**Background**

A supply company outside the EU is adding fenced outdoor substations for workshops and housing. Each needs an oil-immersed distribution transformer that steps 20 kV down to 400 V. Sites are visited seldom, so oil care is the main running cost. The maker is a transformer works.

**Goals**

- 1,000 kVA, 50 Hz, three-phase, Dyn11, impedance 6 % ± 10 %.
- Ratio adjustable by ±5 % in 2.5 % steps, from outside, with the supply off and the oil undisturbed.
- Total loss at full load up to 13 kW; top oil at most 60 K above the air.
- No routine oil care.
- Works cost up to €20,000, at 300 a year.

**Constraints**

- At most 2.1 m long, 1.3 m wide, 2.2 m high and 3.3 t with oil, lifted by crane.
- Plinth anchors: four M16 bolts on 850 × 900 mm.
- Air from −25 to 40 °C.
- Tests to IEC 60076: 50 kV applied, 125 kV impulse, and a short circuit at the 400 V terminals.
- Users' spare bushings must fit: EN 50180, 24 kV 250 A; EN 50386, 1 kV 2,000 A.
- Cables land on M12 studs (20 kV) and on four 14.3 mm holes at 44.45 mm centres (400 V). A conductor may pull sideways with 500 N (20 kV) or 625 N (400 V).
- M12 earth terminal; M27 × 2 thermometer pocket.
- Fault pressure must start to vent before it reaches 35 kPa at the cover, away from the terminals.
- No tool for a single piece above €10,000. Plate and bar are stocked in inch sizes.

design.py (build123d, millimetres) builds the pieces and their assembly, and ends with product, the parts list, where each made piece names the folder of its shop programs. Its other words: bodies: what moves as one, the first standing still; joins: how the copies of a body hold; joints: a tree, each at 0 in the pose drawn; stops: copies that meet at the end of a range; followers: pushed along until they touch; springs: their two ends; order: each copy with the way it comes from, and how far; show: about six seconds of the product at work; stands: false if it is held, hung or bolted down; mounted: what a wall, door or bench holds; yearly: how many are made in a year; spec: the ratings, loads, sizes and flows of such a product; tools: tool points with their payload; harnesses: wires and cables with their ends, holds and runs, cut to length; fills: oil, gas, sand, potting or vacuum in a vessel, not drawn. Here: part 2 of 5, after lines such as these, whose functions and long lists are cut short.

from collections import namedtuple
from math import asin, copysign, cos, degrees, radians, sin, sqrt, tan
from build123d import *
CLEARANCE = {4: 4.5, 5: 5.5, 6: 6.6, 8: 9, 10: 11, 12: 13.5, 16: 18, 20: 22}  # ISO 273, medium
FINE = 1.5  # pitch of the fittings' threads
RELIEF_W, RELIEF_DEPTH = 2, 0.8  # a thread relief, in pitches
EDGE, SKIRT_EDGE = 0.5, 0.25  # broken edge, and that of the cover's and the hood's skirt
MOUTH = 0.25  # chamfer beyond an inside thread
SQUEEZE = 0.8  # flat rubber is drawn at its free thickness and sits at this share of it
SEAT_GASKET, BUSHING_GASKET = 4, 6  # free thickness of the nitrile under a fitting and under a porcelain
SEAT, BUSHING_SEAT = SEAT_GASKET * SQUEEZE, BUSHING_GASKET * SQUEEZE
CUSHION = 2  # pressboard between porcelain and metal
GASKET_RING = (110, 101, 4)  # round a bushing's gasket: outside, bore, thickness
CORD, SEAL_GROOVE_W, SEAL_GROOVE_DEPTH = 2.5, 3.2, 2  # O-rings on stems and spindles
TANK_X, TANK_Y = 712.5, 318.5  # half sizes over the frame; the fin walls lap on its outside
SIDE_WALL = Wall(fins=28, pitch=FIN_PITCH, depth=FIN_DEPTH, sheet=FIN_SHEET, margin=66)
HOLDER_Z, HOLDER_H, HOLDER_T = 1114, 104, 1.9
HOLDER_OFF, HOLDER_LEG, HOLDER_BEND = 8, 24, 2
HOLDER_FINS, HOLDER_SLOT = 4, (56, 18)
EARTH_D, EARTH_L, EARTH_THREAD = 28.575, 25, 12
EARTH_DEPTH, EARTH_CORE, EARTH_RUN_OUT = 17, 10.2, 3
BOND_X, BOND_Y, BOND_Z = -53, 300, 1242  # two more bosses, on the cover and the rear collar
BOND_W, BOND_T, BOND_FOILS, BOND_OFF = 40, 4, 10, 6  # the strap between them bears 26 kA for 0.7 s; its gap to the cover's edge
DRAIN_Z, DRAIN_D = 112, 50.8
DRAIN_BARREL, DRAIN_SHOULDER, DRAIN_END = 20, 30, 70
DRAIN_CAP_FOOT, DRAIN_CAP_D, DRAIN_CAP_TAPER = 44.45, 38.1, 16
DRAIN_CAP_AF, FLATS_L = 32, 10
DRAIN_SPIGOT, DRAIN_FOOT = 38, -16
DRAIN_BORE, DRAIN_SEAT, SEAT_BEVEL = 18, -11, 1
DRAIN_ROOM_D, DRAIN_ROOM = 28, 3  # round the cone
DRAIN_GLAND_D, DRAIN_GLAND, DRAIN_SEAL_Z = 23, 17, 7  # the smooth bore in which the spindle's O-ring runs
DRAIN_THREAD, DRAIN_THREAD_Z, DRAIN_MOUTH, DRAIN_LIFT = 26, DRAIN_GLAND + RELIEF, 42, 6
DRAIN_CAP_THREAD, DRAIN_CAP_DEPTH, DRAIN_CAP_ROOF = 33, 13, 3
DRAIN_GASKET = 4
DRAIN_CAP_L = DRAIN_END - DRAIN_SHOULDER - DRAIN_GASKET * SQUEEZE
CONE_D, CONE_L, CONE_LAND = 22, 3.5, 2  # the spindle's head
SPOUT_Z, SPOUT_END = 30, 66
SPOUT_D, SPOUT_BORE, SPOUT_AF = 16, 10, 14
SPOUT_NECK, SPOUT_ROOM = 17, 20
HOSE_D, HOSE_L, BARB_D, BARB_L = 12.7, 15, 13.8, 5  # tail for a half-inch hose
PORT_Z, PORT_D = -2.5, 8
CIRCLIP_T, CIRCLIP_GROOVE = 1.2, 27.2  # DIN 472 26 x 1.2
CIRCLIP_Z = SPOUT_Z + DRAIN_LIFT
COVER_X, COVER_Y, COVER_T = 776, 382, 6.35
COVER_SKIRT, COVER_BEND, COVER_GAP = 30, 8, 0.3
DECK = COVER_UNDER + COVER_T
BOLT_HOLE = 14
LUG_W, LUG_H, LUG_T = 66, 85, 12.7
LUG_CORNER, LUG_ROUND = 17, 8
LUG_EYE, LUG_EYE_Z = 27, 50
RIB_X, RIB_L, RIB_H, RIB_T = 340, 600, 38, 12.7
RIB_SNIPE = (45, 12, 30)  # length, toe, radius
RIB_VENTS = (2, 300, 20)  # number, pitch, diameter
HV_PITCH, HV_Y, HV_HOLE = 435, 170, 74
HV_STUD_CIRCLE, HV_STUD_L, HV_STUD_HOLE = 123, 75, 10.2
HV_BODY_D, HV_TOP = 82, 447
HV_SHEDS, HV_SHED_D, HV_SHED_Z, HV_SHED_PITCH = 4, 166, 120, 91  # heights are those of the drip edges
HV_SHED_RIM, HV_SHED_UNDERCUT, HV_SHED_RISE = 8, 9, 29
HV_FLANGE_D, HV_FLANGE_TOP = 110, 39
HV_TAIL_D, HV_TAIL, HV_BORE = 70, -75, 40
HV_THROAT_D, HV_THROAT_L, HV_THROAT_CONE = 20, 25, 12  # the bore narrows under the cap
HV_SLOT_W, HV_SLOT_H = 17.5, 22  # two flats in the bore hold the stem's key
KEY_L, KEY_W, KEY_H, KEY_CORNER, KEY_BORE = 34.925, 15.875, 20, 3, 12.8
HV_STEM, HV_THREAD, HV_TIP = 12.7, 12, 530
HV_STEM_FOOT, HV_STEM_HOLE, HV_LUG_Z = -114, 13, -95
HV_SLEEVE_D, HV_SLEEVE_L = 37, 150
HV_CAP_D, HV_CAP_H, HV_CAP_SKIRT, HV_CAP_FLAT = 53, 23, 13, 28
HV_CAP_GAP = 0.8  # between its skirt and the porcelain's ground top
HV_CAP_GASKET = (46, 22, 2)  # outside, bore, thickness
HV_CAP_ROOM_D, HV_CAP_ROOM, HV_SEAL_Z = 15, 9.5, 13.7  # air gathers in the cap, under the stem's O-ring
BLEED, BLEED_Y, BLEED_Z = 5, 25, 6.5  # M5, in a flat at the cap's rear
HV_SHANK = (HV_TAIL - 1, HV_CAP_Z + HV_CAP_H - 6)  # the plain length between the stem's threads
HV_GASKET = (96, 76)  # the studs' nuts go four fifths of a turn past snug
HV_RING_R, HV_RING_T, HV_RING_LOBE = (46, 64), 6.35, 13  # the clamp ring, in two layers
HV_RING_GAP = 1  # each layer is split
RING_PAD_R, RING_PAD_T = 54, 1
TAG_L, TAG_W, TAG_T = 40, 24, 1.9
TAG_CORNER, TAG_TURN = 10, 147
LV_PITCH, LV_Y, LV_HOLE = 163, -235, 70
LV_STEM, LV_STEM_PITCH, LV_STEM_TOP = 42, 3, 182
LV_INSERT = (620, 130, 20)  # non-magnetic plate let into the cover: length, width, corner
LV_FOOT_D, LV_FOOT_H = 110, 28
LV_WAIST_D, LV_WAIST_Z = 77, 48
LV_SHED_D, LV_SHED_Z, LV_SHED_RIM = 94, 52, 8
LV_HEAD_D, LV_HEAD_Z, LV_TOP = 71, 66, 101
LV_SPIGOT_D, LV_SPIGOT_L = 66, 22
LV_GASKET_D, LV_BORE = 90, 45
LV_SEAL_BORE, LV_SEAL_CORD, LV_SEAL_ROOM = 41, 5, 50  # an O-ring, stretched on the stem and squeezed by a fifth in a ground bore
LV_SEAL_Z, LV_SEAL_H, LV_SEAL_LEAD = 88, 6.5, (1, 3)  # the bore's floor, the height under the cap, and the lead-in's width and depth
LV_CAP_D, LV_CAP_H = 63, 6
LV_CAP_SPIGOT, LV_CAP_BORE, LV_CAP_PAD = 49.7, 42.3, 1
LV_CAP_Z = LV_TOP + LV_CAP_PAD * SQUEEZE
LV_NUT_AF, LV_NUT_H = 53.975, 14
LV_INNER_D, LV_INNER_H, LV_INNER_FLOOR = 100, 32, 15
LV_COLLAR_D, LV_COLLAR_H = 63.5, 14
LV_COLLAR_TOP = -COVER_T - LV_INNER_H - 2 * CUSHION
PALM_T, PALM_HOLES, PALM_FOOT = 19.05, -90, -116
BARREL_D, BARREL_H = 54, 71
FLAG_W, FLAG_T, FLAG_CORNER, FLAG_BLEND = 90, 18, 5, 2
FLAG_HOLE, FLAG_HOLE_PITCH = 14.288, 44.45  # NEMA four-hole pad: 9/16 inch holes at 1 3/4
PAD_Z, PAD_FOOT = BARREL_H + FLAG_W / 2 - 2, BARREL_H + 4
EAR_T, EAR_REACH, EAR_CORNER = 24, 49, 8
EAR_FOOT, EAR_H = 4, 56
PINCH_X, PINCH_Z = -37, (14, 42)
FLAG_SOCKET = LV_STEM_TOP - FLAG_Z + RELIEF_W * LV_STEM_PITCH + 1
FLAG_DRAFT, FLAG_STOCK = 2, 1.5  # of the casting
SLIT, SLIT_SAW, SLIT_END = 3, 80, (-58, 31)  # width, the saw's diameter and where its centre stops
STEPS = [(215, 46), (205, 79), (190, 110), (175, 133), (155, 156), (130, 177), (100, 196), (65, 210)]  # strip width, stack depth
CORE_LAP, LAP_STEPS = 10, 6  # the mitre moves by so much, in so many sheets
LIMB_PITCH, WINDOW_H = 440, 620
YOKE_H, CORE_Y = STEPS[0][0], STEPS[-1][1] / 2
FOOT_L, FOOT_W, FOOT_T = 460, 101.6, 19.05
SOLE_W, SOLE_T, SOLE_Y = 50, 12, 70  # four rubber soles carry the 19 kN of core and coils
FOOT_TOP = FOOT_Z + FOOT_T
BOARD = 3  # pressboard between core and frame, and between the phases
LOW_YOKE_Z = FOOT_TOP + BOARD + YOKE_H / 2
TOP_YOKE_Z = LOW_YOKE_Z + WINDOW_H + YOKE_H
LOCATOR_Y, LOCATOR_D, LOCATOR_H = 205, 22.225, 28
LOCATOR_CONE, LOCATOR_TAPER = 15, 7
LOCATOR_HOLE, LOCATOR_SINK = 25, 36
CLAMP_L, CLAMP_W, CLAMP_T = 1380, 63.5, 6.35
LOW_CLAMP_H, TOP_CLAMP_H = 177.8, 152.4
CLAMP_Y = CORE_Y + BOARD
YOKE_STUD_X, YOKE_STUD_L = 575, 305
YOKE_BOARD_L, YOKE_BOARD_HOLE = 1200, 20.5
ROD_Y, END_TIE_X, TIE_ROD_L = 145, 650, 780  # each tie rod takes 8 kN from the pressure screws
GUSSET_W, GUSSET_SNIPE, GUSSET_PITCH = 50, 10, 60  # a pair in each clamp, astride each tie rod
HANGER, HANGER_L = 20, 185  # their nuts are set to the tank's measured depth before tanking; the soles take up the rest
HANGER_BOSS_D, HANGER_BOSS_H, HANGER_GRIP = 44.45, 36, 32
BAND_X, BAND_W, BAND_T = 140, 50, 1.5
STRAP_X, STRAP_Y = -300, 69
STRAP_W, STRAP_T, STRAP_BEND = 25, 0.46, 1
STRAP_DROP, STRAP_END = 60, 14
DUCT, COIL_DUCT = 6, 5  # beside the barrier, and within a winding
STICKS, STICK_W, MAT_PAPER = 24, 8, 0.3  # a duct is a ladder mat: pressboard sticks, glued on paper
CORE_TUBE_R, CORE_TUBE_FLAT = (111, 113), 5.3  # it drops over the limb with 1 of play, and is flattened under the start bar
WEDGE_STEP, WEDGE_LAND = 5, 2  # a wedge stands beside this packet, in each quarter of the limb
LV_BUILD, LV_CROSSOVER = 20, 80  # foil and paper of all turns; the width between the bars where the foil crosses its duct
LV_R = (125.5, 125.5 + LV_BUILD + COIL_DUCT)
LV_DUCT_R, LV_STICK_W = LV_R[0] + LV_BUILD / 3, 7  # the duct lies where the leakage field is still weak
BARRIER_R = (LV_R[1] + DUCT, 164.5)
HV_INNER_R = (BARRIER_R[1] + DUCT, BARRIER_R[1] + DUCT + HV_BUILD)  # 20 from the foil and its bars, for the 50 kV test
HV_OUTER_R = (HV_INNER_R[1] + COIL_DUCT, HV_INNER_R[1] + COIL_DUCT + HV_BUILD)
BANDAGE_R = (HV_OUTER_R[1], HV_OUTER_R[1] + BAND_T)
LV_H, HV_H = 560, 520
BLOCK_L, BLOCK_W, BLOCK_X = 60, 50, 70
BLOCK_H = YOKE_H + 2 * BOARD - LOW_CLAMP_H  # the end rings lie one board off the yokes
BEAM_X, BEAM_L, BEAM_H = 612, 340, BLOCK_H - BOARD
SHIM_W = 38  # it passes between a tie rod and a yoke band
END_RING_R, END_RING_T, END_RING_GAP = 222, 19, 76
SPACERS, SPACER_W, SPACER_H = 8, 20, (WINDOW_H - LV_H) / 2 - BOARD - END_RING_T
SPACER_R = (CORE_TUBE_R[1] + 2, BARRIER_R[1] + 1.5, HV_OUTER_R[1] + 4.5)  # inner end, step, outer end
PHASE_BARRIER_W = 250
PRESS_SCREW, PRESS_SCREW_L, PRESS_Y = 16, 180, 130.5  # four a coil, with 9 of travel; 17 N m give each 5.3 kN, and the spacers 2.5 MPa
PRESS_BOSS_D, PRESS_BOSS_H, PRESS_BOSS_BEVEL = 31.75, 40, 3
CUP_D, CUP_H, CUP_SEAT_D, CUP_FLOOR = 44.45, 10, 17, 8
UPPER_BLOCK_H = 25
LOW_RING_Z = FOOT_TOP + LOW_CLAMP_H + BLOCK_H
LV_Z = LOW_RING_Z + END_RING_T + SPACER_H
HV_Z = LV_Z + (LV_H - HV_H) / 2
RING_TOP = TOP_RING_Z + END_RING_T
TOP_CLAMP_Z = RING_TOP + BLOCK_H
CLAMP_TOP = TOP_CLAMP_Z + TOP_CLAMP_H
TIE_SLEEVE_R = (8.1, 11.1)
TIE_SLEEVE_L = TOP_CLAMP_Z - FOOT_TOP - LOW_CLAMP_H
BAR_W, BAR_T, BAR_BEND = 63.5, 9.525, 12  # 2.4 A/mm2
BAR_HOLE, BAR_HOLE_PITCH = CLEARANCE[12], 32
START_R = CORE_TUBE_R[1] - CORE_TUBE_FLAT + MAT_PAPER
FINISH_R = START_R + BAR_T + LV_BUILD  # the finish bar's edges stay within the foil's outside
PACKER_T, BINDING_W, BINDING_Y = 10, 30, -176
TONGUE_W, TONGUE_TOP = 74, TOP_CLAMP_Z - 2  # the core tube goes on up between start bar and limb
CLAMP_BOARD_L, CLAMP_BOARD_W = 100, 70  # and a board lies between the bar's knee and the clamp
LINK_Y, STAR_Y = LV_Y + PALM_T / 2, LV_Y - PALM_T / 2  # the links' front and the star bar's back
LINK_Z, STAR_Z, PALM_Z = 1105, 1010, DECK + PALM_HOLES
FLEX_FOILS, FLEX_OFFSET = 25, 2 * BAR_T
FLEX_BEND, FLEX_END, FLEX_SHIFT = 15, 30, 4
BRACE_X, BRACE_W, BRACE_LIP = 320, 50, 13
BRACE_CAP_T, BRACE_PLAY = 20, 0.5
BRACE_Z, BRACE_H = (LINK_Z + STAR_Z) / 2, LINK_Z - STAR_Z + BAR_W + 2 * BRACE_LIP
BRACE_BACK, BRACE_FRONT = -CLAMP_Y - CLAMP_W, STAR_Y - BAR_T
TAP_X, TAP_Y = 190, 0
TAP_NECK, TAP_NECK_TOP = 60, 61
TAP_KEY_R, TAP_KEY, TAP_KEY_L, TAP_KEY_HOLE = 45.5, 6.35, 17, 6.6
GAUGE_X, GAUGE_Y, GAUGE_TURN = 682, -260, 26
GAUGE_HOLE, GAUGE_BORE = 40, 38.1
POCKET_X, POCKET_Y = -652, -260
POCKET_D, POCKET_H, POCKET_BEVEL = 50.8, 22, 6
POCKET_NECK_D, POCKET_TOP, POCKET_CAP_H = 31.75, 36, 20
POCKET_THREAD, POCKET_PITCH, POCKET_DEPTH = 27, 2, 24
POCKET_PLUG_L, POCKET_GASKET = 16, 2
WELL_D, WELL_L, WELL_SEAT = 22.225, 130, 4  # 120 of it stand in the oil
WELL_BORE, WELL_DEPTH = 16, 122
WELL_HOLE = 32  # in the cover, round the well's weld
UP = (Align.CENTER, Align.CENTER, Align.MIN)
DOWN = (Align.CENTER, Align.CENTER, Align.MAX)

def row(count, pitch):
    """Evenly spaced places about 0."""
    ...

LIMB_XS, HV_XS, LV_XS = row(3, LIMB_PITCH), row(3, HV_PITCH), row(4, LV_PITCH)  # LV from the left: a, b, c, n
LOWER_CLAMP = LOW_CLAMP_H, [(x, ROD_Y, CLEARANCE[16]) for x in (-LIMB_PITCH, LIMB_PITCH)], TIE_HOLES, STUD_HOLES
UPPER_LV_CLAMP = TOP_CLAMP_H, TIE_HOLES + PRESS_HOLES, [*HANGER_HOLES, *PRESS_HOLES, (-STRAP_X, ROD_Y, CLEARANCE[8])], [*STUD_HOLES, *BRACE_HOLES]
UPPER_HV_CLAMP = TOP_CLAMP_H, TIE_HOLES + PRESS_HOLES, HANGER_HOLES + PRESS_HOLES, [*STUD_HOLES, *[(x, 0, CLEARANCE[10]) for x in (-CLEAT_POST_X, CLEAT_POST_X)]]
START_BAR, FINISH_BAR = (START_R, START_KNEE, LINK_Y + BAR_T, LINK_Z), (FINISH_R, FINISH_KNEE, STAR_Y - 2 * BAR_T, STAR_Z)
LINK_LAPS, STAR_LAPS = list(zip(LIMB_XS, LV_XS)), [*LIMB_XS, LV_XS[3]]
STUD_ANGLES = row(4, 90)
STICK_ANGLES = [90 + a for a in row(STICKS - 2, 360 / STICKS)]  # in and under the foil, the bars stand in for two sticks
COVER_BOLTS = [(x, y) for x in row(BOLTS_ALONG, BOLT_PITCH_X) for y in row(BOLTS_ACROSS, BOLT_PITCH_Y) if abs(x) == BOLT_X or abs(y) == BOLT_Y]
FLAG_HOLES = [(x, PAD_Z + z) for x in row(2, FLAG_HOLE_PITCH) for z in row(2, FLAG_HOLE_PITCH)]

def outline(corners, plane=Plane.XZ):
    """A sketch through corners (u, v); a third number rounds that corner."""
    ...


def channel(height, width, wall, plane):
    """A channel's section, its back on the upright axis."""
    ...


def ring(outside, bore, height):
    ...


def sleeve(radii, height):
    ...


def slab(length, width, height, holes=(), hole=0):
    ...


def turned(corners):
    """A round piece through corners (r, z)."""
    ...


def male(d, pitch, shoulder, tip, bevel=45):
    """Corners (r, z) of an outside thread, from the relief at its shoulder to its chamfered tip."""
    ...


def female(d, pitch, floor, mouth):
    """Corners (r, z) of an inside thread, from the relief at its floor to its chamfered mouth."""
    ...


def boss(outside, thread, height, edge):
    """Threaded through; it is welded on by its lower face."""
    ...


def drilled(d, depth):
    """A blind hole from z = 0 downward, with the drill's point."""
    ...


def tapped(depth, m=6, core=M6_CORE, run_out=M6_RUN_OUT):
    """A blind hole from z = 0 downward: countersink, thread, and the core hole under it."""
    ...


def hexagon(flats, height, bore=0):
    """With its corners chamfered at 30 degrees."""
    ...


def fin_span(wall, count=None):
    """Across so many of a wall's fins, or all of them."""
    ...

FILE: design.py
def make_plate_holder():
    """Carries the rating plate; its legs straddle the four middle fins."""
    inside = fin_span(SIDE_WALL, HOLDER_FINS) / 2
    outside = inside + HOLDER_T
    with BuildPart() as part:
        extrude(outline([(-outside, HOLDER_LEG), (-outside, 0, HOLDER_BEND + HOLDER_T), (outside, 0, HOLDER_BEND + HOLDER_T), (outside, HOLDER_LEG), (inside, HOLDER_LEG),
                         (inside, HOLDER_T, HOLDER_BEND), (-inside, HOLDER_T, HOLDER_BEND), (-inside, HOLDER_LEG)], Plane.XY), amount=HOLDER_H / 2, both=True)
        with BuildSketch(Plane.XZ):
            SlotOverall(*HOLDER_SLOT)
        extrude(amount=-HOLDER_T, mode=Mode.SUBTRACT)
    return part.part


def make_earth_boss():
    with BuildPart() as part:
        Cylinder(EARTH_D / 2, EARTH_L, align=UP)
        chamfer(part.edges().sort_by(Axis.Z)[-1], 1)
        with Locations((0, 0, EARTH_L)):
            add(tapped(EARTH_DEPTH, EARTH_THREAD, EARTH_CORE, EARTH_RUN_OUT), mode=Mode.SUBTRACT)  # M12, for the bolt of an earthing lug or strap
    return part.part


def make_cover_strap():
    """Copper foils that earth the cover to the tank, round its rear edge. The origin is on the floor, under the tank's middle."""
    t, top, edge, under, wall = BOND_T, DECK + EARTH_L, COVER_Y + BOND_OFF, DECK - COVER_SKIRT - BOND_OFF, TANK_Y + EARTH_L
    start, end = BOND_Y - BOND_W / 2, BOND_Z - BOND_W / 2
    with BuildPart() as part:
        extrude(outline([(start, top), (edge, top, t), (edge, under, t), (wall, under, 2 * t), (wall, end), (wall + t, end), (wall + t, under - t, t),
                         (edge + t, under - t, 2 * t), (edge + t, top + t, 2 * t), (start, top + t)], Plane.YZ), amount=BOND_W / 2, both=True)
        with Locations(Pos(0, BOND_Y, top), Pos(0, wall, BOND_Z) * Rot(-90, 0, 0)):
            Cylinder(CLEARANCE[EARTH_THREAD] / 2, t, align=UP, mode=Mode.SUBTRACT)
    return part.part


def make_locator():
    """A cone on the floor that finds a hole in the core's foot."""
    r = LOCATOR_D / 2
    return turned([(0, 0), (r, 0), (r, LOCATOR_H), (r - LOCATOR_TAPER, LOCATOR_H + LOCATOR_CONE), (0, LOCATOR_H + LOCATOR_CONE)])


def make_drain_body():
    barrel, bore, spigot, room, gland, inside, groove = (d / 2 for d in (DRAIN_D, DRAIN_BORE, DRAIN_SPIGOT, DRAIN_ROOM_D, DRAIN_GLAND_D, DRAIN_THREAD, CIRCLIP_GROOVE))
    near, far, foot = CIRCLIP_Z - 0.1, CIRCLIP_Z + CIRCLIP_T, DRAIN_FOOT
    return turned([(bore, foot + EDGE), (bore + EDGE, foot), (spigot - EDGE, foot), (spigot, foot + EDGE), (spigot, 0), (barrel - EDGE, 0), (barrel, EDGE), (barrel, DRAIN_BARREL),
                   (DRAIN_CAP_FOOT / 2 + EDGE, DRAIN_SHOULDER, EDGE), *male(DRAIN_CAP_THREAD, FINE, DRAIN_SHOULDER, DRAIN_MOUTH, bevel=30),
                   (inside + EDGE, DRAIN_MOUTH), (inside + 0.1, DRAIN_MOUTH - 0.4), (inside + 0.1, far), (groove, far), (groove, near), (inside, near),
                   (inside, DRAIN_THREAD_Z), (inside + MOUTH, DRAIN_THREAD_Z), (inside + MOUTH, DRAIN_GLAND), (inside - FINE / 2, DRAIN_GLAND), (gland, DRAIN_GLAND - 2),
                   (gland, DRAIN_ROOM), (room, DRAIN_ROOM), (room, DRAIN_SEAT), (bore + SEAT_BEVEL, DRAIN_SEAT), (bore, DRAIN_SEAT - SEAT_BEVEL)])


def make_drain_spindle():
    # Its cone shuts on the body's seat; backed off to the circlip, oil leaves by the cross hole and the hose tail. The flats lie behind the hose
    cone, neck, land, thread, spout, hose, lead = CONE_D / 2, SPOUT_NECK / 2, DRAIN_GLAND_D / 2 - 0.1, DRAIN_THREAD / 2, SPOUT_D / 2, HOSE_D / 2, 1
    rim, groove, tail, barb = DRAIN_SEAT - SEAT_BEVEL + cone - DRAIN_BORE / 2, DRAIN_GLAND_D / 2 - SEAL_GROOVE_DEPTH, SPOUT_END - HOSE_L, SPOUT_END - BARB_L
    nose, back, near, far = rim - CONE_L, rim + CONE_LAND, DRAIN_SEAL_Z - SEAL_GROOVE_W / 2, DRAIN_SEAL_Z + SEAL_GROOVE_W / 2
    with BuildPart() as part:
        revolve(outline([(0, nose), (cone - CONE_L, nose), (cone, rim), (cone, back), (neck, back), (neck, DRAIN_ROOM), (land, DRAIN_ROOM),
                         (land, near), (groove, near), (groove, far), (land, far), (land, DRAIN_THREAD_Z), (thread - lead, DRAIN_THREAD_Z),
                         (thread, DRAIN_THREAD_Z + lead), (thread, SPOUT_Z - lead), (thread - lead, SPOUT_Z), (spout, SPOUT_Z), (spout, tail),
                         (hose, tail), (hose, barb), (BARB_D / 2, barb), (BARB_D / 2, barb + lead), (hose - EDGE, SPOUT_END), (0, SPOUT_END)]), Axis.Z)
        with Locations((0, 0, SPOUT_END)):
            add(drilled(SPOUT_BORE, SPOUT_END - PORT_Z + PORT_D / 2 + 0.5), mode=Mode.SUBTRACT)
            with GridLocations(SPOUT_AF + SPOUT_D, 0, 2, 1):
                Box(SPOUT_D, SPOUT_D, SPOUT_END - DRAIN_MOUTH, align=DOWN, mode=Mode.SUBTRACT)
        with Locations((0, 0, PORT_Z)):
            Cylinder(PORT_D / 2, DRAIN_THREAD, rotation=(0, 90, 0), mode=Mode.SUBTRACT)
    return part.part


def make_drain_gasket():
    return ring(DRAIN_CAP_FOOT, DRAIN_CAP_THREAD - 1, DRAIN_GASKET)  # it stays in the thread's relief when the cap is off


def make_drain_cap():
    r, top, roof = DRAIN_CAP_D / 2, DRAIN_CAP_L, DRAIN_CAP_L - DRAIN_CAP_ROOF
    with BuildPart() as part:
        revolve(outline([(DRAIN_CAP_FOOT / 2, 0), (DRAIN_CAP_FOOT / 2, 2), (r, DRAIN_CAP_TAPER), (r, top, 2.5), (0, top), (0, roof), (SPOUT_ROOM / 2, roof), (SPOUT_ROOM / 2, DRAIN_CAP_DEPTH),
                         *female(DRAIN_CAP_THREAD, FINE, DRAIN_CAP_DEPTH, 0)]), Axis.Z)
        with Locations((0, 0, top)), GridLocations(DRAIN_CAP_AF + DRAIN_CAP_D, 0, 2, 1):
            Box(DRAIN_CAP_D, DRAIN_CAP_D, FLATS_L, align=DOWN, mode=Mode.SUBTRACT)
    return part.part


# ======== Cover
def cover_folds(plane, half, along):
    """The deck with two opposite skirts, their cut edges broken."""
    inside, outer = half - COVER_T, COVER_BEND + COVER_T  # the corners keep a bend relief of the outer radius
    with BuildPart() as skirts:
        with BuildSketch(plane), Locations((0, -(COVER_SKIRT + outer) / 2)), GridLocations(half + inside, 0, 2, 1):
            Rectangle(COVER_T, COVER_SKIRT - outer)
        extrude(amount=along - COVER_T - COVER_GAP, both=True)
        chamfer(skirts.edges() - skirts.edges().filter_by(Axis.Z).sort_by_distance((0, 0, 0))[:4], SKIRT_EDGE)  # not where two skirts meet
    with BuildPart() as part:
        foot = -outer - SKIRT_EDGE
        extrude(outline([(-half, foot), (-inside, foot), (-inside, -COVER_T, COVER_BEND), (inside, -COVER_T, COVER_BEND),
                         (inside, foot), (half, foot), (half, 0, outer), (-half, 0, outer)], plane), amount=along - outer, both=True)
        chamfer(part.faces().filter_by(plane).edges() - part.edges().group_by(Axis.Z)[0], SKIRT_EDGE)
        add(skirts.part)
    return part.part


def make_cover():
    """Its edges are folded down over the gasket to shed rain."""
    with BuildPart() as part:
        for plane, half, along in ((Plane.YZ, COVER_Y, COVER_X), (Plane.XZ, COVER_X, COVER_Y)):
            add(cover_folds(plane, half, along))
        with BuildSketch():
            with Locations(*COVER_BOLTS):
                Circle(BOLT_HOLE / 2)
            with Locations(*[(x, HV_Y) for x in HV_XS]):
                Circle(HV_HOLE / 2)
                with PolarLocations(HV_STUD_CIRCLE / 2, len(STUD_ANGLES), STUD_ANGLES[0]):
                    Circle(HV_STUD_HOLE / 2)  # studs, seal-welded from below
            with Locations((0, LV_Y)):
                RectangleRounded(*LV_INSERT)
            with Locations((TAP_X, TAP_Y)):
                Circle(TAP_NECK / 2 + 0.5)
                with Locations((0, TAP_KEY_R)):
                    Circle(TAP_KEY / 2 + 0.1)  # the gland's key pin, seal-welded from above
            with Locations((GAUGE_X, GAUGE_Y)):
                Circle(GAUGE_HOLE / 2)
            with Locations((POCKET_X, POCKET_Y)):
                Circle(WELL_HOLE / 2)
        extrude(amount=-COVER_T, mode=Mode.SUBTRACT)
    return part.part


def make_lv_plate():
    with BuildPart() as part:
        with BuildSketch():
            RectangleRounded(*LV_INSERT)
            with Locations(*[(x, 0) for x in LV_XS]):
                Circle(LV_HOLE / 2, mode=Mode.SUBTRACT)
        extrude(amount=COVER_T)
    return part.part


def make_cover_lug():
    """Lifts the cover with the core and coils that hang under it, from a spreader only: slanted slings would touch the HV porcelains."""
    with BuildPart() as part:
        with BuildSketch(Plane.XZ) as sketch:
            Rectangle(LUG_W, LUG_H, align=(Align.CENTER, Align.MIN))
            chamfer(sketch.vertices().group_by(Axis.Y)[-1], LUG_CORNER)
            fillet(sketch.vertices().filter_by_position(Axis.Y, LUG_EYE_Z, LUG_H + EDGE), LUG_ROUND)
            with Locations((0, LUG_EYE_Z)):
                Circle(LUG_EYE / 2, mode=Mode.SUBTRACT)
        extrude(amount=LUG_T / 2, both=True)
    return part.part


def make_cover_rib():
    """Across the underside, against the oil's pressure; gas passes its scallops on the way to the gauge."""
    end, (snipe, toe, bend), (count, pitch, vent) = RIB_L / 2, RIB_SNIPE, RIB_VENTS
    with BuildPart() as part:
        extrude(outline([(-end, 0), (-end, -toe), (snipe - end, -RIB_H, bend), (end - snipe, -RIB_H, bend), (end, -toe), (end, 0)], Plane.YZ), amount=RIB_T / 2, both=True)
        with GridLocations(0, pitch, 1, count):
            Cylinder(vent / 2, RIB_T, rotation=(0, 90, 0), mode=Mode.SUBTRACT)
    return part.part


def make_hanger_boss():
    return boss(HANGER_BOSS_D, HANGER, HANGER_BOSS_H, 1)


def make_pocket_boss():
    r, neck, seat, bore, floor = POCKET_D / 2, POCKET_NECK_D / 2, WELL_D / 2 + 0.1, WELL_BORE / 2, POCKET_TOP - POCKET_DEPTH
    return turned([(seat, 0), (r, 0), (r, POCKET_H - POCKET_BEVEL), (r - POCKET_BEVEL, POCKET_H), (neck, POCKET_H), (neck, POCKET_TOP),
                   *reversed(female(POCKET_THREAD, POCKET_PITCH, floor, POCKET_TOP)), (bore, floor), (bore, WELL_SEAT), (seat, WELL_SEAT)])


def make_pocket_well():
    with BuildPart() as part:
        Cylinder(WELL_D / 2, WELL_L, align=DOWN)
        chamfer(part.edges().sort_by(Axis.Z)[0], 2)
        add(drilled(WELL_BORE, WELL_DEPTH), mode=Mode.SUBTRACT)
    return part.part


def make_pocket_cap():
    """A plug that stands in for the thermometer."""
    r = POCKET_NECK_D / 2
    return turned([(0, POCKET_CAP_H), (r, POCKET_CAP_H, 5), (r, 0), *male(POCKET_THREAD, POCKET_PITCH, 0, -POCKET_PLUG_L), (0, -POCKET_PLUG_L)])


def make_pocket_gasket():
    return ring(POCKET_NECK_D, POCKET_THREAD - 2 * POCKET_PITCH, POCKET_GASKET)  # it is stretched into the relief of the cap's thread


# ======== HV bushing
def make_hv_porcelain():
    body, rim, flange, throat = HV_BODY_D / 2, HV_SHED_D / 2, HV_FLANGE_D / 2, HV_THROAT_D / 2
    roof = HV_TOP - HV_THROAT_L
    corners = [(HV_BORE / 2, HV_TAIL), (HV_TAIL_D / 2, HV_TAIL, 5), (HV_TAIL_D / 2, BUSHING_SEAT), (flange, BUSHING_SEAT, 2),
               (flange, HV_FLANGE_TOP, 2), (body, HV_FLANGE_TOP, 4)]
    for k in range(HV_SHEDS):
        z = HV_SHED_Z + k * HV_SHED_PITCH
        corners += [(body, z + HV_SHED_UNDERCUT, 6), (rim, z, 3), (rim, z + HV_SHED_RIM, 4)]
        corners += [(body, z + HV_SHED_RISE, 24)] if k < HV_SHEDS - 1 else [(body + 3, z + HV_SHED_RISE, 40)]
    corners += [(HV_CAP_D / 2 + 1.5, HV_TOP, 2), (throat, HV_TOP), (throat, roof - HV_SLOT_H), (HV_BORE / 2, roof - HV_SLOT_H - HV_THROAT_CONE)]
    with BuildPart() as part:
        revolve(outline(corners), Axis.Z)
        with BuildSketch(Plane.XY.offset(roof)):
            Circle(HV_BORE / 2 - EDGE)
            Rectangle(HV_BORE, HV_SLOT_W, mode=Mode.INTERSECT)
        extrude(amount=-HV_SLOT_H - HV_THROAT_CONE, mode=Mode.SUBTRACT)
    return part.part


def make_hv_gasket():
    return ring(*HV_GASKET, BUSHING_GASKET)


def make_gasket_ring():
    """Polyester that keeps a bushing's gasket in. The porcelain's ground foot can be drawn down 0.8 more before it lands on it."""
    return ring(*GASKET_RING)


def make_hv_ring_half():
    """Two pairs with their splits crossed make the ring that presses the porcelain's flange."""
    bore, outside = HV_RING_R
    studs = PolarLocations(HV_STUD_CIRCLE / 2, len(STUD_ANGLES), STUD_ANGLES[0]).locations
    with BuildPart() as part:
        with BuildSketch() as sketch:
            Circle(outside)
            with Locations(*studs):
                Circle(HV_RING_LOBE)
            fillet(sketch.vertices().filter_by(lambda corner: corner.Y > HV_RING_GAP and Vector(corner).length < outside + EDGE), HV_RING_LOBE)
            Circle(bore, mode=Mode.SUBTRACT)
            with Locations(*studs):
                Circle(CLEARANCE[10] / 2, mode=Mode.SUBTRACT)
            split(bisect_by=Plane.ZX.offset(HV_RING_GAP / 2))
        extrude(amount=HV_RING_T)
    return part.part


def make_hv_ring_pad():
    # Keeps the ring off the glaze
    with BuildPart() as part:
        add(sleeve((HV_RING_R[0], RING_PAD_R), RING_PAD_T))
        split(bisect_by=Plane.ZX.offset(HV_RING_GAP / 2))
    return part.part


def make_hv_stem():
    """M12 at both ends. It clamps only the porcelain's head, between key and cap, and is free to grow downward."""
    (low, high), shank, thread, lead = HV_SHANK, HV_STEM / 2, HV_THREAD / 2, 1.2
    return turned([(0, HV_STEM_FOOT), (thread - lead, HV_STEM_FOOT), (thread, HV_STEM_FOOT + lead), (thread, low), (shank, low + 1),
                   (shank, high - 1), (thread, high), (thread, HV_TIP - lead), (thread - lead, HV_TIP), (0, HV_TIP)])


def make_hv_stem_key():
    # Silver-brazed on the stem; in the porcelain's slot it takes the torque of the terminal's nuts
    with BuildPart() as part:
        with BuildSketch():
            RectangleRounded(KEY_L, KEY_W, KEY_CORNER)
            Circle(KEY_BORE / 2, mode=Mode.SUBTRACT)
        extrude(amount=KEY_H)
    return part.part


def make_hv_stem_sleeve():
    # Paper on the stem where it passes the cover; it centres the stem, and oil rises round it
    return ring(HV_SLEEVE_D, HV_STEM, HV_SLEEVE_L)


def make_hv_lead_tag():
    # The line lead is brazed to its end
    with BuildPart() as part:
        with BuildSketch():
            with Locations((TAG_L / 2 - TAG_W / 4, 0)):
                RectangleRounded(TAG_L + TAG_W / 2, TAG_W, TAG_CORNER)
            Circle(HV_STEM_HOLE / 2, mode=Mode.SUBTRACT)
        extrude(amount=TAG_T)
    return part.part


def make_hv_cushion():
    return slab(KEY_L - 2, HV_SLOT_W - EDGE, CUSHION, [(0, 0)], KEY_BORE)


def make_hv_cap_gasket():
    return ring(*HV_CAP_GASKET)


def make_hv_cap():
    """Its screw is slackened while the tank is filled, until oil follows the air."""
    r, bore, groove, (gasket, _, thickness) = HV_CAP_D / 2, HV_STEM_HOLE / 2, HV_STEM / 2 + SEAL_GROOVE_DEPTH, HV_CAP_GASKET
    recess, seat, low, high = gasket / 2 + EDGE, thickness * SQUEEZE - HV_CAP_GAP, HV_SEAL_Z - SEAL_GROOVE_W / 2, HV_SEAL_Z + SEAL_GROOVE_W / 2
    with BuildPart() as part:
        revolve(outline([(recess, 0), (r - EDGE, 0), (r, EDGE), (r, HV_CAP_SKIRT, 8), (HV_CAP_FLAT / 2, HV_CAP_H), (bore, HV_CAP_H), (bore, high), (groove, high), (groove, low),
                         (bore, low), (bore, HV_CAP_ROOM), (HV_CAP_ROOM_D / 2, HV_CAP_ROOM), (HV_CAP_ROOM_D / 2, seat), (recess, seat)]), Axis.Z)
        split(bisect_by=Plane.XZ.offset(-BLEED_Y))
        with Locations(Pos(0, 0, BLEED_Z) * Rot(-90, 0, 0)):
            Cylinder(BLEED / 2, r, align=UP, mode=Mode.SUBTRACT)
    return part.part


# ======== LV bushing
def make_lv_porcelain():
    foot, shed, head, room, (lead, depth) = LV_FOOT_D / 2, LV_SHED_D / 2, LV_HEAD_D / 2, LV_SEAL_ROOM / 2, LV_SEAL_LEAD
    with BuildPart() as part:
        revolve(outline([(LV_BORE / 2, -LV_SPIGOT_L), (LV_SPIGOT_D / 2, -LV_SPIGOT_L, 2), (LV_SPIGOT_D / 2, BUSHING_SEAT), (foot, BUSHING_SEAT, 2),
                         (foot, LV_FOOT_H, 14), (LV_WAIST_D / 2, LV_WAIST_Z, 3), (shed, LV_SHED_Z, 4), (shed, LV_SHED_Z + LV_SHED_RIM, 4),
                         (head, LV_HEAD_Z, 6), (head, LV_TOP, 3), (room + lead, LV_TOP), (room, LV_TOP - depth), (room, LV_SEAL_Z), (LV_BORE / 2, LV_SEAL_Z)]), Axis.Z)
    return part.part


def make_lv_inner_insulator():
    r, socket = LV_INNER_D / 2, LV_HOLE / 2
    with BuildPart() as part:
        revolve(outline([(LV_BORE / 2, 0), (r, 0, 12), (r, LV_INNER_H, 2), (socket, LV_INNER_H), (socket, LV_INNER_FLOOR, 1), (LV_BORE / 2, LV_INNER_FLOOR)]), Axis.Z)
    return part.part


def make_lv_gasket():
    return ring(LV_GASKET_D, LV_SPIGOT_D, BUSHING_GASKET)


def make_lv_upper_cushion():
    return ring(LV_INNER_D - 2, LV_SPIGOT_D + 1, CUSHION)


def make_lv_lower_cushion():
    return ring(LV_COLLAR_D + 4, LV_STEM + 1, CUSHION)


def make_lv_stem():
    collar, stem, lead = LV_COLLAR_D / 2, LV_STEM / 2, RELIEF_DEPTH * LV_STEM_PITCH
    with BuildPart() as part:
        revolve(outline([(0, PALM_FOOT), (collar - 1, PALM_FOOT), (collar, PALM_FOOT + 1), (collar, LV_COLLAR_TOP - EDGE), (collar - EDGE, LV_COLLAR_TOP),
                         (stem, LV_COLLAR_TOP), (stem, LV_STEM_TOP - lead), (stem - lead, LV_STEM_TOP), (0, LV_STEM_TOP)]), Axis.Z)
        with Locations((0, 0, PALM_FOOT)), GridLocations(0, PALM_T + LV_COLLAR_D, 1, 2):
            Box(LV_COLLAR_D, LV_COLLAR_D, LV_COLLAR_TOP - LV_COLLAR_H - PALM_FOOT, align=UP, mode=Mode.SUBTRACT)
        extrude(lap_holes([(0, PALM_HOLES)]), amount=PALM_T, both=True, mode=Mode.SUBTRACT)
    return part.part


def make_lv_cap():
    """Its spigot centres the stem in the porcelain and shuts the O-ring's groove."""
    r, spigot, bore, foot = LV_CAP_D / 2, LV_CAP_SPIGOT / 2, LV_CAP_BORE / 2, LV_SEAL_Z + LV_SEAL_H - LV_CAP_Z
    return turned([(bore, foot), (spigot, foot), (spigot, 0), (r, 0), (r, LV_CAP_H - 2), (r - 2, LV_CAP_H), (bore, LV_CAP_H)])


def make_lv_cap_pad():
    # Keeps the cap off the porcelain
    return ring(LV_CAP_D + 1, LV_CAP_SPIGOT + EDGE, LV_CAP_PAD)


def make_lv_nut():
    return hexagon(LV_NUT_AF, LV_NUT_H, LV_STEM)

def flag_casting():
    """Barrel, pad and ear, parted on y = 0; stock lies on the pad's faces and under the barrel."""
    r, foot = BARREL_D / 2, -2 * FLAG_STOCK
    with BuildPart() as pad:
        with BuildSketch(Plane.XZ), Locations((0, PAD_Z)):
            RectangleRounded(FLAG_W, FLAG_W, FLAG_CORNER)
        extrude(amount=FLAG_T / 2 + FLAG_STOCK, both=True, taper=FLAG_DRAFT)
    with BuildPart() as part:
        revolve(outline([(0, foot), (r, foot), (r, BARREL_H, 2 * FLAG_BLEND), (0, BARREL_H + 1.5)], Plane.YZ), Axis.Z)
        add(pad.part)
        fillet(part.edges(Select.NEW), FLAG_BLEND)
        extrude(outline([(-r, foot), (r, foot), (r, foot + 1), (0, foot + 0.1), (-r, foot + 1)], Plane.YZ), amount=r, both=True, mode=Mode.SUBTRACT)
        ear = outline([(-r / 2, EAR_FOOT), (-r / 2, EAR_H), (-EAR_REACH, EAR_H, EAR_CORNER), (-EAR_REACH, EAR_FOOT, EAR_CORNER)])
        extrude(ear, amount=EAR_T / 2, both=True, taper=FLAG_DRAFT)
        fillet(part.edges(Select.NEW), FLAG_BLEND)
    return part.part


def make_lv_flag():
    """Screws onto the stem; two bolts pinch its slit barrel."""
    with BuildPart() as part:
        add(flag_casting())
        split(bisect_by=Plane.XY)
        with Locations((0, 0, PAD_FOOT)), GridLocations(0, FLAG_T + FLAG_W, 1, 2):
            Box(FLAG_W, FLAG_W, FLAG_W, align=UP, mode=Mode.SUBTRACT)
        revolve(outline([(0, 0), (0, FLAG_SOCKET), *female(LV_STEM, LV_STEM_PITCH, FLAG_SOCKET, 0)]), Axis.Z, mode=Mode.SUBTRACT)
        with BuildSketch(Plane.XZ):
            with Locations(*FLAG_HOLES):
                Circle(FLAG_HOLE / 2)
            with Locations(*[(PINCH_X, z) for z in PINCH_Z]):
                Circle(CLEARANCE[10] / 2)
        extrude(amount=EAR_T, both=True, mode=Mode.SUBTRACT)
        with BuildSketch(Plane.XZ):
            SlotCenterPoint((SLIT_END[0], 0), SLIT_END, SLIT_SAW)
        extrude(amount=SLIT / 2, both=True, mode=Mode.SUBTRACT)
    return part.part


# ======== Core: eight packets of strip, mitred at 45 degrees and step-lapped; the laps are drawn from packet to packet, not from sheet to sheet
def packets(strip):
    """strip gives a lamination's corners from half its width and its mitre's shift."""
    with BuildPart() as part:
        done = 0
        for k, (width, depth) in enumerate(STEPS):
            extrude(outline(strip(width / 2, k % 2 * CORE_LAP), Plane.XZ.offset(done / 2)), amount=(depth - done) / 2, dir=(0, -1, 0))
            done = depth
        mirror(about=Plane.XZ)
    return part.part


def make_bottom_yoke():
    p = LIMB_PITCH
    return packets(lambda w, s: [(-p - w - s, -w), (p + w + s, -w), (p - w + s, w), (w - s, w), (0, s), (s - w, w), (w - p - s, w)])


def make_top_yoke():
    with BuildPart() as part:
        add(make_bottom_yoke(), rotation=(180, 0, 0))
        with Locations((STRAP_X, -STRAP_Y - STRAP_T / 2, CLAMP_TOP - TOP_YOKE_Z)):
            Box(STRAP_W, STRAP_T, STRAP_DROP, align=DOWN, mode=Mode.SUBTRACT)  # the earth strap is tucked between two sheets
    return part.part


def make_outer_limb():
    h = (WINDOW_H + YOKE_H) / 2
    return packets(lambda w, s: [(-w, s + w - h), (w, s - h - w), (w, h + w - s), (-w, h - w - s)])


def make_centre_limb():
    h = (WINDOW_H + YOKE_H) / 2
    return packets(lambda w, s: [(-w, s + w - h), (0, s - h), (w, s + w - h), (w, h - w - s), (0, h - s), (-w, h - w - s)])


def yoke_clamp(height, lower, upper, web):
    """A channel along x, its back on the yoke."""
    with BuildPart() as part:
        extrude(channel(height, CLAMP_W, CLAMP_T, Plane.YZ), amount=CLAMP_L / 2, both=True)
        for z, holes in ((0, lower), (height - CLAMP_T, upper)):
            for x, y, d in holes:
                with Locations((x, y - CLAMP_Y, z)):
                    Cylinder(d / 2, CLAMP_T, align=UP, mode=Mode.SUBTRACT)
        for x, z, d in web:
            with Locations((x, CLAMP_T / 2, height / 2 + z)):
                Cylinder(d / 2, CLAMP_T, rotation=(90, 0, 0), mode=Mode.SUBTRACT)
    return part.part


def make_lower_clamp():
    return yoke_clamp(*LOWER_CLAMP)


def make_upper_lv_clamp():
    return yoke_clamp(*UPPER_LV_CLAMP)


def make_upper_hv_clamp():
    return yoke_clamp(*UPPER_HV_CLAMP)


def gusset(height):
    """Welded between a clamp's flanges, it leads a tie rod's pull into the web. Its back corners clear the channel's roots."""
    with BuildPart() as part:
        with BuildSketch(Plane.YZ) as sketch:
            Rectangle(GUSSET_W, height - 2 * CLAMP_T, align=Align.MIN)
            chamfer(sketch.vertices().group_by(Axis.X)[0], GUSSET_SNIPE)
        extrude(amount=CLAMP_T / 2, both=True)
    return part.part


def make_lower_gusset():
    return gusset(LOW_CLAMP_H)


def make_upper_gusset():
    return gusset(TOP_CLAMP_H)


def yoke_board(height):
    """Insulates a clamp from the laminations and hangs on the yoke studs."""
    with BuildPart() as part:
        with BuildSketch(Plane.XZ), Locations((0, height / 2)):
            Rectangle(YOKE_BOARD_L, height)
            with GridLocations(2 * YOKE_STUD_X, 0, 2, 1):
                Circle(YOKE_BOARD_HOLE / 2, mode=Mode.SUBTRACT)
        extrude(amount=BOARD / 2, both=True)
    return part.part


def make_lower_yoke_board():
    return yoke_board(LOW_CLAMP_H)


def make_upper_yoke_board():
    return yoke_board(TOP_CLAMP_H)


def band(corners, width=BAND_W):
    """Resin-glass tape round the corners and their mirror images."""
    inside = outline([*corners, *[(-y, z) for y, z in reversed(corners)]], Plane.XY)
    with BuildPart() as part:
        with BuildSketch():
            offset(inside, BAND_T)
            add(inside, mode=Mode.SUBTRACT)
        extrude(amount=width / 2, both=True)
    return part.part


def make_lower_yoke_band():
    """Through the window, it draws the clamps together between their studs, where steel would make a shorted turn."""
    toe, foot = CLAMP_Y + CLAMP_W, FOOT_TOP - LOW_YOKE_Z
    return band([(toe, foot), (toe, foot + LOW_CLAMP_H), (STEPS[0][1] / 2, YOKE_H / 2)])


def make_upper_yoke_band():
    toe, foot, crest = CLAMP_Y + CLAMP_W, TOP_CLAMP_Z - TOP_YOKE_Z, STEPS[0][1] / 2
    return band([(crest, -YOKE_H / 2), (toe, foot), (toe, foot + TOP_CLAMP_H), (crest, YOKE_H / 2)])


def make_tie_sleeve():
    """Covers the earthed rod's thread where it passes the HV coils."""
    return sleeve(TIE_SLEEVE_R, TIE_SLEEVE_L)


def make_core_foot():
    with BuildPart() as part:
        add(slab(FOOT_W, FOOT_L, FOOT_T, [(0, -ROD_Y), (0, ROD_Y)], 16))
        with Locations(Plane.XY.rotated((180, 0, 0))), GridLocations(0, 2 * LOCATOR_Y, 1, 2):
            CounterSinkHole(LOCATOR_HOLE / 2, LOCATOR_SINK / 2, counter_sink_angle=90)  # leads the locator in
    return part.part


def make_foot_sole():
    return slab(SOLE_W, SOLE_W, SOLE_T)


def make_foot_pad():
    """Carries two step blocks, on a foot or in a window."""
    return slab(FOOT_W, 2 * CORE_Y, BOARD)


def make_step_block():
    """Fills a yoke's steps: on a foot it carries the core, and in a window it backs the coils' end rings."""
    corners = [(CORE_Y, 0), (STEPS[1][1] / 2, 0)]
    for (_, inner), (width, outer) in zip(STEPS[1:], STEPS[2:]):
        corners += [(inner / 2, (YOKE_H - width) / 2), (outer / 2, (YOKE_H - width) / 2)]
    with BuildPart() as part:
        extrude(outline(corners, Plane.YZ), amount=FOOT_W / 2, both=True)
    return part.part


def make_earth_strap():
    """The core's only bond to earth: one leg is clamped between the laminations."""
    t, reach = STRAP_T, ROD_Y - STRAP_Y
    with BuildPart() as part:
        extrude(outline([(0, -STRAP_DROP), (t, -STRAP_DROP), (t, 0, STRAP_BEND), (reach + STRAP_END, 0), (reach + STRAP_END, t), (0, t, STRAP_BEND + t)], Plane.YZ), amount=STRAP_W / 2, both=True)
        with Locations((0, reach, t)):
            Hole(CLEARANCE[8] / 2)
    return part.part


# ======== Coils
def flattened(radius, flat):
    """A disc with a flat toward -y, so far from its centre."""
    with BuildSketch() as sketch:
        Circle(radius)
        split(bisect_by=Plane.ZX.offset(-flat))
    return sketch.sketch


def make_core_tube():
    """Stands on the lower end ring. Over the coil, a tongue of it goes on between the start bar and the limb."""
    (bore, outside), foot = CORE_TUBE_R, LV_Z - SPACER_H
    with BuildPart() as part:
        with BuildSketch() as wall:
            add(flattened(outside, outside - CORE_TUBE_FLAT))
            add(flattened(bore, bore - CORE_TUBE_FLAT), mode=Mode.SUBTRACT)
        extrude(amount=SPACER_H + LV_H)
        with BuildSketch():
            add(wall.sketch)
            Rectangle(TONGUE_W, outside, align=(Align.CENTER, Align.MAX), mode=Mode.INTERSECT)
        extrude(amount=TONGUE_TOP - foot)
    return part.part


def wedge_corners():
    """Two faces lie in a step of the limb, and two edges bear on the core tube."""
    x, y, r = STEPS[WEDGE_STEP][0] / 2, STEPS[WEDGE_STEP - 1][1] / 2, CORE_TUBE_R[0]
    far_x, far_y = (round(sqrt(r ** 2 - (near + WEDGE_LAND) ** 2), 1) for near in (y, x))
    return [(x, y), (far_x, y), (far_x, y + WEDGE_LAND), (x + WEDGE_LAND, far_y), (x, far_y)]


def make_limb_wedge():
    """Centres a coil on its limb, and backs the foil against a short circuit's inward push. The origin is on the limb's axis."""
    with BuildPart() as part:
        extrude(outline(wedge_corners(), Plane.XY), amount=LV_H / 2, both=True)
    return part.part


def make_lv_coil():
    with BuildPart() as part:
        extrude(flattened(LV_R[1], FINISH_R + BAR_T), amount=LV_H)
        extrude(flattened(LV_R[0], START_R + BAR_T), amount=LV_H, mode=Mode.SUBTRACT)
        with BuildSketch():
            Circle(LV_DUCT_R + COIL_DUCT)
            Circle(LV_DUCT_R, mode=Mode.SUBTRACT)
            Rectangle(LV_CROSSOVER, LV_R[1], align=(Align.CENTER, Align.MAX), mode=Mode.SUBTRACT)
        extrude(amount=LV_H, mode=Mode.SUBTRACT)
        with Locations((0, -START_R, 0), (0, -FINISH_R - BAR_T, 0)):
            Box(BAR_W, 2 * BAR_T, LV_H, align=UP, mode=Mode.SUBTRACT)  # the bars welded to the foil's two ends lie here
    return part.part


def make_barrier_cylinder():
    return sleeve(BARRIER_R, LV_H)


def make_hv_inner_coil():
    """Each half is wound with graded paper between its layers, and edge strips at their ends."""
    return sleeve(HV_INNER_R, HV_H)


def make_hv_outer_coil():
    return sleeve(HV_OUTER_R, HV_H)


def make_coil_bandage():
    """Glass tape that holds the outer layer against a short circuit's outward push."""
    return sleeve(BANDAGE_R, HV_H)


def duct_mat(inner, outer, height):
    """The paper lies outside the sticks."""
    with BuildPart() as part:
        with BuildSketch():
            Circle(outer)
            Circle(outer - MAT_PAPER, mode=Mode.SUBTRACT)
            with PolarLocations(inner, STICKS, STICK_ANGLES[0]):
                Rectangle(2 * (outer - inner), STICK_W)
            Circle(outer, mode=Mode.INTERSECT)
            Circle(inner, mode=Mode.SUBTRACT)
        extrude(amount=height)
    return part.part


def make_core_duct_mat():
    """Its paper lies on the core tube."""
    inner, outer = CORE_TUBE_R[1], LV_R[0]
    with BuildPart() as part:
        with BuildSketch():
            add(flattened(inner + MAT_PAPER, START_R))
            with Locations(*[Rot(0, 0, a) * Pos(inner, 0) for a in STICK_ANGLES]):
                Rectangle(2 * (outer - inner), STICK_W)
            Circle(outer, mode=Mode.INTERSECT)
            add(flattened(inner, inner - CORE_TUBE_FLAT), mode=Mode.SUBTRACT)
        extrude(amount=LV_H)
    return part.part


def make_lv_duct_stick():
    return slab(COIL_DUCT, LV_STICK_W, LV_H)


def make_inner_barrier_mat():
    return duct_mat(LV_R[1], BARRIER_R[0], LV_H)


def make_outer_barrier_mat():
    return duct_mat(BARRIER_R[1], HV_INNER_R[0], HV_H)


def make_hv_duct_mat():
    return duct_mat(HV_INNER_R[1], HV_OUTER_R[0], HV_H)


def make_end_spacer():
    """Bears on both windings and leaves their ducts open."""
    (inside, step, outside), tall = SPACER_R, SPACER_H + HV_Z - LV_Z
    with BuildPart() as part:
        extrude(outline([(inside, 0), (outside, 0), (outside, tall), (step, tall), (step, SPACER_H), (inside, SPACER_H)]), amount=SPACER_W / 2, both=True)
    return part.part


def make_end_ring():
    with BuildPart() as part:
        with BuildSketch():
            Circle(END_RING_R)
            Rectangle(LIMB_PITCH - BOARD, 3 * END_RING_R, mode=Mode.INTERSECT)
            Circle(CORE_TUBE_R[0], mode=Mode.SUBTRACT)
            Rectangle(END_RING_GAP, 2 * END_RING_R, align=(Align.CENTER, Align.MAX), mode=Mode.SUBTRACT)  # way for the LV bars
        extrude(amount=END_RING_T)
    return part.part


def make_pressure_block():
    return slab(BLOCK_W, BLOCK_L, BLOCK_H)


def make_pressure_beam():
    """Lies across both clamps beyond the yoke's end, and backs the outer coil's end ring."""
    return slab(BLOCK_W, BEAM_L, BEAM_H)


def make_upper_pressure_block():
    return slab(BLOCK_W, BLOCK_L, UPPER_BLOCK_H)


def make_pressure_cup():
    """Seats a pressure screw's tip and spreads its push over the block."""
    r, seat = CUP_D / 2, CUP_SEAT_D / 2
    return turned([(0, 0), (r, 0), (r, CUP_H, 3), (seat, CUP_H), (seat, CUP_FLOOR), (0, CUP_FLOOR)])


def make_pressure_boss():
    """A pressure screw's nut. It stands in the corner of a clamp's lower flange and web, and is welded to both."""
    with BuildPart() as part:
        add(boss(PRESS_BOSS_D, PRESS_SCREW, PRESS_BOSS_H, 1))
        chamfer(part.edges().group_by(Axis.Z)[0].sort_by(SortBy.RADIUS)[-1], PRESS_BOSS_BEVEL)
    return part.part


def make_ring_shim():
    """Packs an end ring against a beam or the top yoke's step blocks. The upper ones are chosen to suit and driven in when the dried coils have been pressed."""
    return slab(SHIM_W, 2 * CORE_Y, BOARD)


def make_clamp_board():
    return slab(CLAMP_BOARD_L, CLAMP_BOARD_W, BOARD)


def make_phase_barrier():
    return slab(BOARD, PHASE_BARRIER_W, RING_TOP - LOW_RING_Z)


# ======== LV bars and the cleats of bars and leads
def lap_holes(laps):
    """Two M12 clearance holes at each lap (x, z)."""
    with BuildSketch(Plane.XZ) as sketch, Locations(*laps), GridLocations(BAR_HOLE_PITCH, 0, 2, 1):
        Circle(BAR_HOLE / 2)
    return sketch.sketch


def lead_bar(radius, knee_z, front_y, lap_z):
    """Rises out of the coil, crosses under the clamp and rises again in front of it. The origin is on the limb's axis."""
    t, inner, outer = BAR_T, BAR_BEND, BAR_BEND + BAR_T
    knee, top = knee_z - LV_Z, lap_z + BAR_W / 2 - LV_Z
    with BuildPart() as part:
        extrude(outline([(-radius - t, 0), (-radius, 0), (-radius, knee + t, outer), (front_y + t, knee + t, inner), (front_y + t, top), (front_y, top),
                         (front_y, knee, outer), (-radius - t, knee, inner)], Plane.YZ), amount=BAR_W / 2, both=True)
        extrude(lap_holes([(0, lap_z - LV_Z)]), amount=TANK_Y, both=True, mode=Mode.SUBTRACT)
    return part.part


def make_start_bar():
    return lead_bar(*START_BAR)


def make_finish_bar():
    return lead_bar(*FINISH_BAR)


def make_bar_packer():
    return slab(BAR_W, BINDING_W, PACKER_T)


def make_bar_binding():
    """Ties a coil's two bars over their packer: a short circuit drives them apart with 3 kN."""
    return band([(BAR_W / 2, z) for z in row(2, PACKER_T + 2 * BAR_T)], BINDING_W)


def link(laps):
    """A flat bar through its laps (x, z), with its back on y = 0."""
    xs, zs = zip(*laps)
    with BuildPart() as part:
        with BuildSketch(Plane.XZ), Locations((min(xs) - BAR_W / 2, min(zs) - BAR_W / 2)):
            Rectangle(max(xs) - min(xs) + BAR_W, max(zs) - min(zs) + BAR_W, align=Align.MIN)
        extrude(amount=BAR_T)
        extrude(lap_holes(laps), amount=BAR_T, both=True, mode=Mode.SUBTRACT)
    return part.part


def make_left_link():
    return link([(x, 0) for x in LINK_LAPS[0]])


def make_middle_link():
    return link([(x, 0) for x in LINK_LAPS[1]])


def make_right_link():
    return link([(x, 0) for x in LINK_LAPS[2]])


def make_star_bar():
    return link([(x, 0) for x in STAR_LAPS])


def make_neutral_riser():
    return link([(0, 0), (0, LINK_Z - STAR_Z)])


def make_foil_connector():
    """Copper foils, press-welded at the laps; its free middle keeps the bars' movement off the porcelain."""
    t, front, inner, outer, rise = BAR_T, -FLEX_OFFSET, FLEX_BEND, FLEX_BEND + BAR_T, PALM_Z - LINK_Z
    low, high = (rise - sqrt(3) * FLEX_OFFSET) / 2 + FLEX_SHIFT, (rise + sqrt(3) * FLEX_OFFSET) / 2 + FLEX_SHIFT  # it slants at 30 degrees
    mitre = t * (2 - sqrt(3))
    with BuildPart() as part:
        extrude(outline([(0, -FLEX_END), (0, low, outer), (front, high, inner), (front, rise + FLEX_END), (front - t, rise + FLEX_END),
                         (front - t, high - mitre, outer), (-t, low - mitre, inner), (-t, -FLEX_END)], Plane.YZ), amount=BAR_W / 2, both=True)
        extrude(lap_holes([(0, 0), (0, rise)]), amount=BAR_W, both=True, mode=Mode.SUBTRACT)
    return part.part


def make_bar_cleat():
    """Lies across the clamp's flanges; its two grooves hold a link and the star bar against short-circuit forces."""
    with BuildPart() as part:
        with BuildSketch(Plane.XZ.offset(-BRACE_BACK)):
            Rectangle(BRACE_W, BRACE_H)
            Circle(BAR_HOLE / 2, mode=Mode.SUBTRACT)
        extrude(amount=BRACE_BACK - BRACE_FRONT - 1)
        with Locations((0, LINK_Y + BAR_T, LINK_Z - BRACE_Z), (0, STAR_Y, STAR_Z - BRACE_Z)):
            Box(BRACE_W, BAR_W, BAR_W + BRACE_PLAY, align=(Align.CENTER, Align.MAX, Align.CENTER), mode=Mode.SUBTRACT)
    return part.part
